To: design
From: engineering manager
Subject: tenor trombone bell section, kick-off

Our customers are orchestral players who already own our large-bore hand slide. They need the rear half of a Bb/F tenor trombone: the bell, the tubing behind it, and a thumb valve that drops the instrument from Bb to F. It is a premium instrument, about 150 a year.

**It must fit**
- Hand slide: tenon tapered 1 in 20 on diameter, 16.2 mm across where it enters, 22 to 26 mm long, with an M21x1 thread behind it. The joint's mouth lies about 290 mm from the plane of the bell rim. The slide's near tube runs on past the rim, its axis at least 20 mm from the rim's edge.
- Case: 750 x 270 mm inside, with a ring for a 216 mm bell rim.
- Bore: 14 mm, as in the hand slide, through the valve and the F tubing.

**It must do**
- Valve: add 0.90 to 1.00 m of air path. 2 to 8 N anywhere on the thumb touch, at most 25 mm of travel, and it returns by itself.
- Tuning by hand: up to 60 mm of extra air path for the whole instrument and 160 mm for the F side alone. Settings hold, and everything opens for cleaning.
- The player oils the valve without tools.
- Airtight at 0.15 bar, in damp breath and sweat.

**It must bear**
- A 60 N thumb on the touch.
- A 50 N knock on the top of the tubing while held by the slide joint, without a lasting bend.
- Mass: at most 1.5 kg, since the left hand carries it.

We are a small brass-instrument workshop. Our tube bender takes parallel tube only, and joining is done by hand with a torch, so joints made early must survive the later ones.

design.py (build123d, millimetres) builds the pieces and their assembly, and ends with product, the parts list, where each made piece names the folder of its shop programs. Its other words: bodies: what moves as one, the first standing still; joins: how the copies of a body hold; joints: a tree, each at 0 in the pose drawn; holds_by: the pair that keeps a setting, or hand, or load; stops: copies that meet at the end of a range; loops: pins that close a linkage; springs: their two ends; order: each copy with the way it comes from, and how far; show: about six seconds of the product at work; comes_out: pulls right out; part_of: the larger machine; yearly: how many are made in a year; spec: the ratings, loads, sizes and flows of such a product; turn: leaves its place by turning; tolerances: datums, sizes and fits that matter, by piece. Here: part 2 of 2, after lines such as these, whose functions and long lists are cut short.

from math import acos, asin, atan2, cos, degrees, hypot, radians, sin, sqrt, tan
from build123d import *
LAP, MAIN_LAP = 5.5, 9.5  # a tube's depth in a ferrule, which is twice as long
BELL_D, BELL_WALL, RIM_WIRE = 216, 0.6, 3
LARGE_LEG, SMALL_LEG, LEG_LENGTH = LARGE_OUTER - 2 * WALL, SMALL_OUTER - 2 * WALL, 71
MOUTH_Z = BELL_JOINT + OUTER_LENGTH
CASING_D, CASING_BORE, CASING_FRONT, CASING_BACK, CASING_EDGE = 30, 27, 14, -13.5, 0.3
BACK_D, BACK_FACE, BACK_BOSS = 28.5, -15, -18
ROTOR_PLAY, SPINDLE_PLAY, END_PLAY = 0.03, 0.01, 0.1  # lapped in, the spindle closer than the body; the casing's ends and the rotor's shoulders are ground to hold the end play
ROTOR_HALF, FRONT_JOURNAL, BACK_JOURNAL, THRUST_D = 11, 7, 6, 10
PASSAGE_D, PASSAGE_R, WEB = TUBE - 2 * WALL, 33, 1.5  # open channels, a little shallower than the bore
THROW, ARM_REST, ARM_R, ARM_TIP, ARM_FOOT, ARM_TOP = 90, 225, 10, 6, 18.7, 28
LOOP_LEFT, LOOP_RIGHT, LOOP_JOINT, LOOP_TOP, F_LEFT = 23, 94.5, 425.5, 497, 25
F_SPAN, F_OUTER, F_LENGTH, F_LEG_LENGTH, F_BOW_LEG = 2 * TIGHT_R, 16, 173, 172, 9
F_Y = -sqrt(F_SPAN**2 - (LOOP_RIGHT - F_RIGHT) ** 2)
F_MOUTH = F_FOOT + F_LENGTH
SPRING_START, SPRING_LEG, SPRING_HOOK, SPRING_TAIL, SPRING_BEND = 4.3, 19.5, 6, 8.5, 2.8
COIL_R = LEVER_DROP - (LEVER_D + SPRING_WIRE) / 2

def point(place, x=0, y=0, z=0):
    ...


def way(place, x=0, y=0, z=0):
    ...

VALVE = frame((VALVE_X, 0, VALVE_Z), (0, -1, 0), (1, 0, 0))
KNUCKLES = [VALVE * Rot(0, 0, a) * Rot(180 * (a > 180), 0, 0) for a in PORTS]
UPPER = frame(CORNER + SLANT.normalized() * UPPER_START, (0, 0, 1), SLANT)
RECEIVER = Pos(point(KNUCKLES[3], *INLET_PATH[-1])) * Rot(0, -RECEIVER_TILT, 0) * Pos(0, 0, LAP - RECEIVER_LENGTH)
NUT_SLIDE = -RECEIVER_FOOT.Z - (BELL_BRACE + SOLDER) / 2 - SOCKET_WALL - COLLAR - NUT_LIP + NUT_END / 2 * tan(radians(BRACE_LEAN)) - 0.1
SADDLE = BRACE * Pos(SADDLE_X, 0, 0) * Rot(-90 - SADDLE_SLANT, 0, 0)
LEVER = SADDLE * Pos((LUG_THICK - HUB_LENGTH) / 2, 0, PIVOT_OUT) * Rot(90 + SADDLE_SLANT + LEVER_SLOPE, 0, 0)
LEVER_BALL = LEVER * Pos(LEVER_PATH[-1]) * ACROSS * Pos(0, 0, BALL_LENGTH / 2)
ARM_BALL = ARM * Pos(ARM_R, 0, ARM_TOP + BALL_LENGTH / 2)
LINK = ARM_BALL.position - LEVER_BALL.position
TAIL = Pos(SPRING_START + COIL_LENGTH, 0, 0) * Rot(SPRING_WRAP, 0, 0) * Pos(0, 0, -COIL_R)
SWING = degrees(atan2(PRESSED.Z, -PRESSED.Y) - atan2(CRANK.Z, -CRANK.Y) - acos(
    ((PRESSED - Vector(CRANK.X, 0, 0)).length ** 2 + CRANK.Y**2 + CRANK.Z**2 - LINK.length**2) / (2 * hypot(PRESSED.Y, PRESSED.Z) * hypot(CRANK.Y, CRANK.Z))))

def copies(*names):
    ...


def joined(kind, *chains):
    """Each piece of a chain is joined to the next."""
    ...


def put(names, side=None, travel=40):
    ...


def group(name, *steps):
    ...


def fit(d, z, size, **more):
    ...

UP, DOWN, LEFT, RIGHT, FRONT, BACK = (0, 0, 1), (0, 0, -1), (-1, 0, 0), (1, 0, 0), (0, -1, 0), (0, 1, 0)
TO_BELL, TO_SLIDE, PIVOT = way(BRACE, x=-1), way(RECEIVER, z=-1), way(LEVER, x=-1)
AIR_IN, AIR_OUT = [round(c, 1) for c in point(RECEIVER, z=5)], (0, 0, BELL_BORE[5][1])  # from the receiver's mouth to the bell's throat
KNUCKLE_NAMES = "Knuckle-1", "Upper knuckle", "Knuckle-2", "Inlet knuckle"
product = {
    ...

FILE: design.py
    "tolerances": {  # the valve seals by its fit alone, and the bearings keep the rotor off the casing
        "Casing": {"features": [fit(CASING_BORE, ROTOR_HALF, "H5")]},
        "Rotor": {"features": [fit(CASING_BORE - ROTOR_PLAY, ROTOR_HALF - 1, "h5"), fit(FRONT_JOURNAL - SPINDLE_PLAY, CASING_FRONT, "h5"), fit(BACK_JOURNAL - SPINDLE_PLAY, BACK_FACE, "h5")]},
        "Front plate": {"features": [fit(FRONT_JOURNAL, CASING_FRONT, "H6", position=0.01)]},
        "Back plate": {"features": [fit(BACK_JOURNAL, BACK_FACE, "H6", position=0.01)]},
    },

    "bodies": {
        "frame": ["Bell stem-1"],
        "main slide": copies("Bow front", "Bow back", "Large slide ferrule", "Small slide ferrule", "Large leg", "Small leg", "Large socket", "Small socket", "Slide brace"),
        "F slide": copies("F bow", "Ferrule-6", "Ferrule-7", "F leg-1", "F leg-2"),
        "rotor": copies("Rotor", "Stop arm", "Arm washer", "Arm screw", "Rod end ball-2", "Link screw-2"),
        "lever": copies("Hub", "Lever", "Paddle", "Thumb pad", "Rod end ball-1", "Link screw-1"),
        "link": copies("Link", "Rod end-1", "Rod end-2"),
        "nut": ["Lock nut-1"],
    },
    "joins": [  # the three screws and both rod ends' studs are set with thread-locking compound, which is not listed
        *joined("crimp", ["Rim wire", "Bell flare"]),  # the rim is rolled over the wire
        *joined("solder",
                *[[k, "Casing"] for k in KNUCKLE_NAMES], ["Bow front", "Bow back"], ["Hub", "Lever", "Paddle"],
                ["Ferrule-1", "Brace stay", "Bell brace"], ["Straight stay", "Stay foot"],
                ["Bell stem", "Bell flare"]),  # their edges are notched into each other and rolled flush
        *joined("solder",  # soft-soldered
                ["Casing", "Front plate"], ["Stop pin-1", "Front plate", "Stop pin-2"],
                ["Knuckle-1", "Ferrule-3", "Neckpipe", "Neck ferrule", "Small outer tube", "Small ring"],
                ["Knuckle-2", "Ferrule-1", "Lower bend", "Ferrule-4", "Inner bow", "Ferrule-5", "Return bow", "F outer tube-2", "F ring-2"],
                ["Upper knuckle", "Ferrule-2", "Upper bend", "F outer tube-1", "F ring-1"],
                ["F outer tube-2", "Post-1", "Bent stay-1", "F outer tube-1"], ["F outer tube-2", "Post-3", "Bent stay-2", "F outer tube-1"],
                ["F outer tube-2", "Post-2", "Straight stay"], ["Stay foot", "F outer tube-1"],
                ["Inlet knuckle", "Receiver", "Receiver socket", "Bell brace", "Bell socket", "Bell flange", "Bell stem", "Bell ferrule", "Large outer tube", "Large ring"],
                ["Bell ferrule", "Bell stay", "Inner bow", "Neck stay", "Neck ferrule"], ["Bell brace", "Saddle"], ["Receiver", "Valve strap", "Neckpipe"], ["Inner bow", "F stay", "F outer tube-2"],
                ["Large leg", "Large slide ferrule", "Large socket", "Slide brace", "Small socket", "Small slide ferrule", "Small leg"],
                *[["Large slide ferrule", half, "Small slide ferrule"] for half in ("Bow front", "Bow back")],
                ["F leg-1", "Ferrule-6", "F bow", "Ferrule-7", "F leg-2"]),
        *joined("press", ["Back plate", "Casing"], ["Bumper-1", "Stop pin-1"], ["Bumper-2", "Stop pin-2"]),
        *joined("glue", ["Thumb pad", "Paddle"]),
    ],

    "joints": [
        {"name": "lever", "type": "hinge", "on": "frame", "moves": "lever", "at": LEVER.position, "axis": PIVOT, "range": [0, SWING]},
        {"name": "valve", "type": "hinge", "on": "frame", "moves": "rotor", "at": VALVE.position, "axis": BACK, "range": [0, THROW]},
        {"name": "link", "type": "ball", "on": "lever", "moves": "link", "at": LEVER_BALL.position, "axis": LINK.normalized()},
        # The legs lie parallel at the span of their outer tubes; the grease in the lapped fit seals them and holds the setting
        {"name": "main tuning", "type": "slide", "on": "frame", "moves": "main slide", "at": [0, 0, MOUTH_Z], "axis": UP, "range": [0, LEG_LENGTH - MAIN_LAP],
         "comes_out": True, "holds_by": ["Large leg-1", "Large outer tube-1"]},
        {"name": "F tuning", "type": "slide", "on": "frame", "moves": "F slide", "at": [F_LEFT, F_Y, F_MOUTH], "axis": UP, "range": [0, F_LEG_LENGTH - LAP],
         "comes_out": True, "holds_by": ["F leg-1", "F outer tube-1"]},
        # The nut runs loose on the receiver until it is screwed onto the hand slide
        {"name": "nut", "type": "turn-slide", "on": "frame", "moves": "nut", "at": RECEIVER.position, "axis": -TO_SLIDE, "range": [0, NUT_SLIDE], "holds_by": "hand"},
    ],
    "loops": [{"between": ["link", "rotor"], "type": "ball", "at": ARM_BALL.position, "axis": FRONT}],
    "stops": [
        {"joint": "valve", "at": 0, "between": ["Stop arm-1", "Bumper-1"]},
        {"joint": "valve", "at": THROW, "between": ["Stop arm-1", "Bumper-2"]},
        {"joint": "main tuning", "at": 0, "between": ["Large slide ferrule-1", "Large outer tube-1"]},
        {"joint": "F tuning", "at": 0, "between": ["Ferrule-6", "F outer tube-1"]},
        {"joint": "nut.slide", "at": 0, "between": ["Lock nut-1", "Receiver-1"]},
        {"joint": "nut.slide", "at": NUT_SLIDE, "between": ["Lock nut-1", "Receiver socket-1"]},
    ],
    "springs": [{"copy": "Spring-1", "from": ["frame", point(LEVER * TAIL, y=SPRING_TAIL)], "to": ["lever", point(LEVER, 0, -SPRING_LEG, -COIL_R)]}],

    "order": [  # the outer tubes are soldered with their own slide in them as a jig, and the frame is lacquered before the rotor goes in
        put("Casing"),  # a jig holds the knuckles' far ends while they are brazed, and the front plate by its pin holes
        *[put(k, way(p, x=1)) for k, p in zip(KNUCKLE_NAMES, KNUCKLES)],
        put("Front plate", FRONT), put("Stop pin-1, Stop pin-2", FRONT),
        group("receiver", put("Receiver"), put("Lock nut", -TO_SLIDE, 70)), put("@receiver", TO_SLIDE),
        group("brace", put("Bell brace"), put("Brace stay", UP), put("Ferrule-1", UP), put("Receiver socket", -TO_BELL), put("Bell socket", TO_BELL), put("Saddle", way(SADDLE, z=1))),
        put("@brace", LEFT), put("Ferrule-2", way(UPPER, x=1)), put("Ferrule-3", UP),
        put("Upper bend", way(UPPER, x=1)), put("Lower bend", LEFT, 80), put("Ferrule-4", UP),
        group("loop", put("Inner bow"), put("Ferrule-5", DOWN), put("Return bow", DOWN)), put("@loop", UP, 60),
        group("neck", put("Neckpipe"), put("Neck ferrule", UP), put("Neck stay", LEFT)), put("@neck", UP, 120), put("Valve strap", RIGHT),
        put("F stay", FRONT), put("F outer tube-2", UP, 190), put("Post-1, Post-2, Post-3", LEFT, 80), put("Bent stay-1, Bent stay-2", LEFT, 80),
        group("stay", put("Straight stay"), put("Stay foot", LEFT)), put("@stay", LEFT, 80),
        put("F outer tube-1", UP, 190), put("F ring-1, F ring-2", UP),
        group("bell", put("Rim wire"), put("Bell flare", DOWN, 100), put("Bell stem", UP), put("Bell flange", RIGHT), put("Bell ferrule", UP), put("Bell stay", RIGHT)),
        put("@bell", TO_BELL, 130),
        put("Large outer tube, Small outer tube", UP, 120), put("Large ring, Small ring", UP, 60),
        put("Rotor", BACK, 60), put("Back plate", BACK), put("Cap", BACK),
        put("Bumper-1, Bumper-2", FRONT), put("Stop arm", FRONT), put("Arm washer", FRONT), put("Arm screw", FRONT),
        group("lever", put("Lever"), put("Hub", way(LEVER, z=1)), put("Paddle", way(LEVER, z=1)), put("Thumb pad", way(LEVER, z=1)),
              put("Spring", -PIVOT) | {"turn": {"at": LEVER.position, "axis": PIVOT, "angle": 25}}),
        put("@lever", way(LEVER, z=-1), 60), put("Pivot screw", -PIVOT),
        group("link", put("Link"), put("Rod end-1, Rod end ball-1", -LINK.normalized()), put("Rod end-2, Rod end ball-2", LINK.normalized())),
        put("@link", (1, -1, 0)), put("Link screw-1", -PIVOT), put("Link screw-2", FRONT),
        group("bow", put("Bow back"), put("Bow front", FRONT)),
        group("main slide", put("Slide brace"), put("Large socket", LEFT), put("Small socket", RIGHT), put("Large slide ferrule", LEFT), put("Small slide ferrule", RIGHT),
              put("@bow", UP), put("Large leg, Small leg", DOWN)),
        put("@main slide", UP, 110),
        group("F slide", put("F bow"), put("Ferrule-6, Ferrule-7", DOWN), put("F leg-1, F leg-2", DOWN)), put("@F slide", UP, 220),
    ],
    "show": [
        {"move": {"valve": THROW}, "seconds": 0.7}, {"move": {"valve": 0}, "seconds": 0.5},
        {"move": {"main tuning": 32}, "seconds": 1.2}, {"move": {"F tuning": 85}, "seconds": 1.2},
        {"move": {"valve": THROW}, "seconds": 0.7}, {"move": {"valve": 0}, "seconds": 0.5},
        {"move": {"main tuning": 0, "F tuning": 0}, "seconds": 1.2},
    ],
    "spec": {
        "size": [None, BELL_D, 640], "grams": 1380, "mates": [["Lock nut-1", "M21x1"]],
        "work": [{"drive": "lever", "by": "finger", "out": "valve", "travel": THROW}],
        "loads": [{"joint": "lever", "newtons": 60}, {"on": "F bow-1", "newtons": 50, "way": BACK}],  # a thumb's full force, and a knock
        "flows": [{"of": "air", "bar": 0.15, "in": AIR_IN, "out": AIR_OUT, "open": {"valve": angle}, "bore": PASSAGE_D} for angle in (0, THROW)],
    },
}
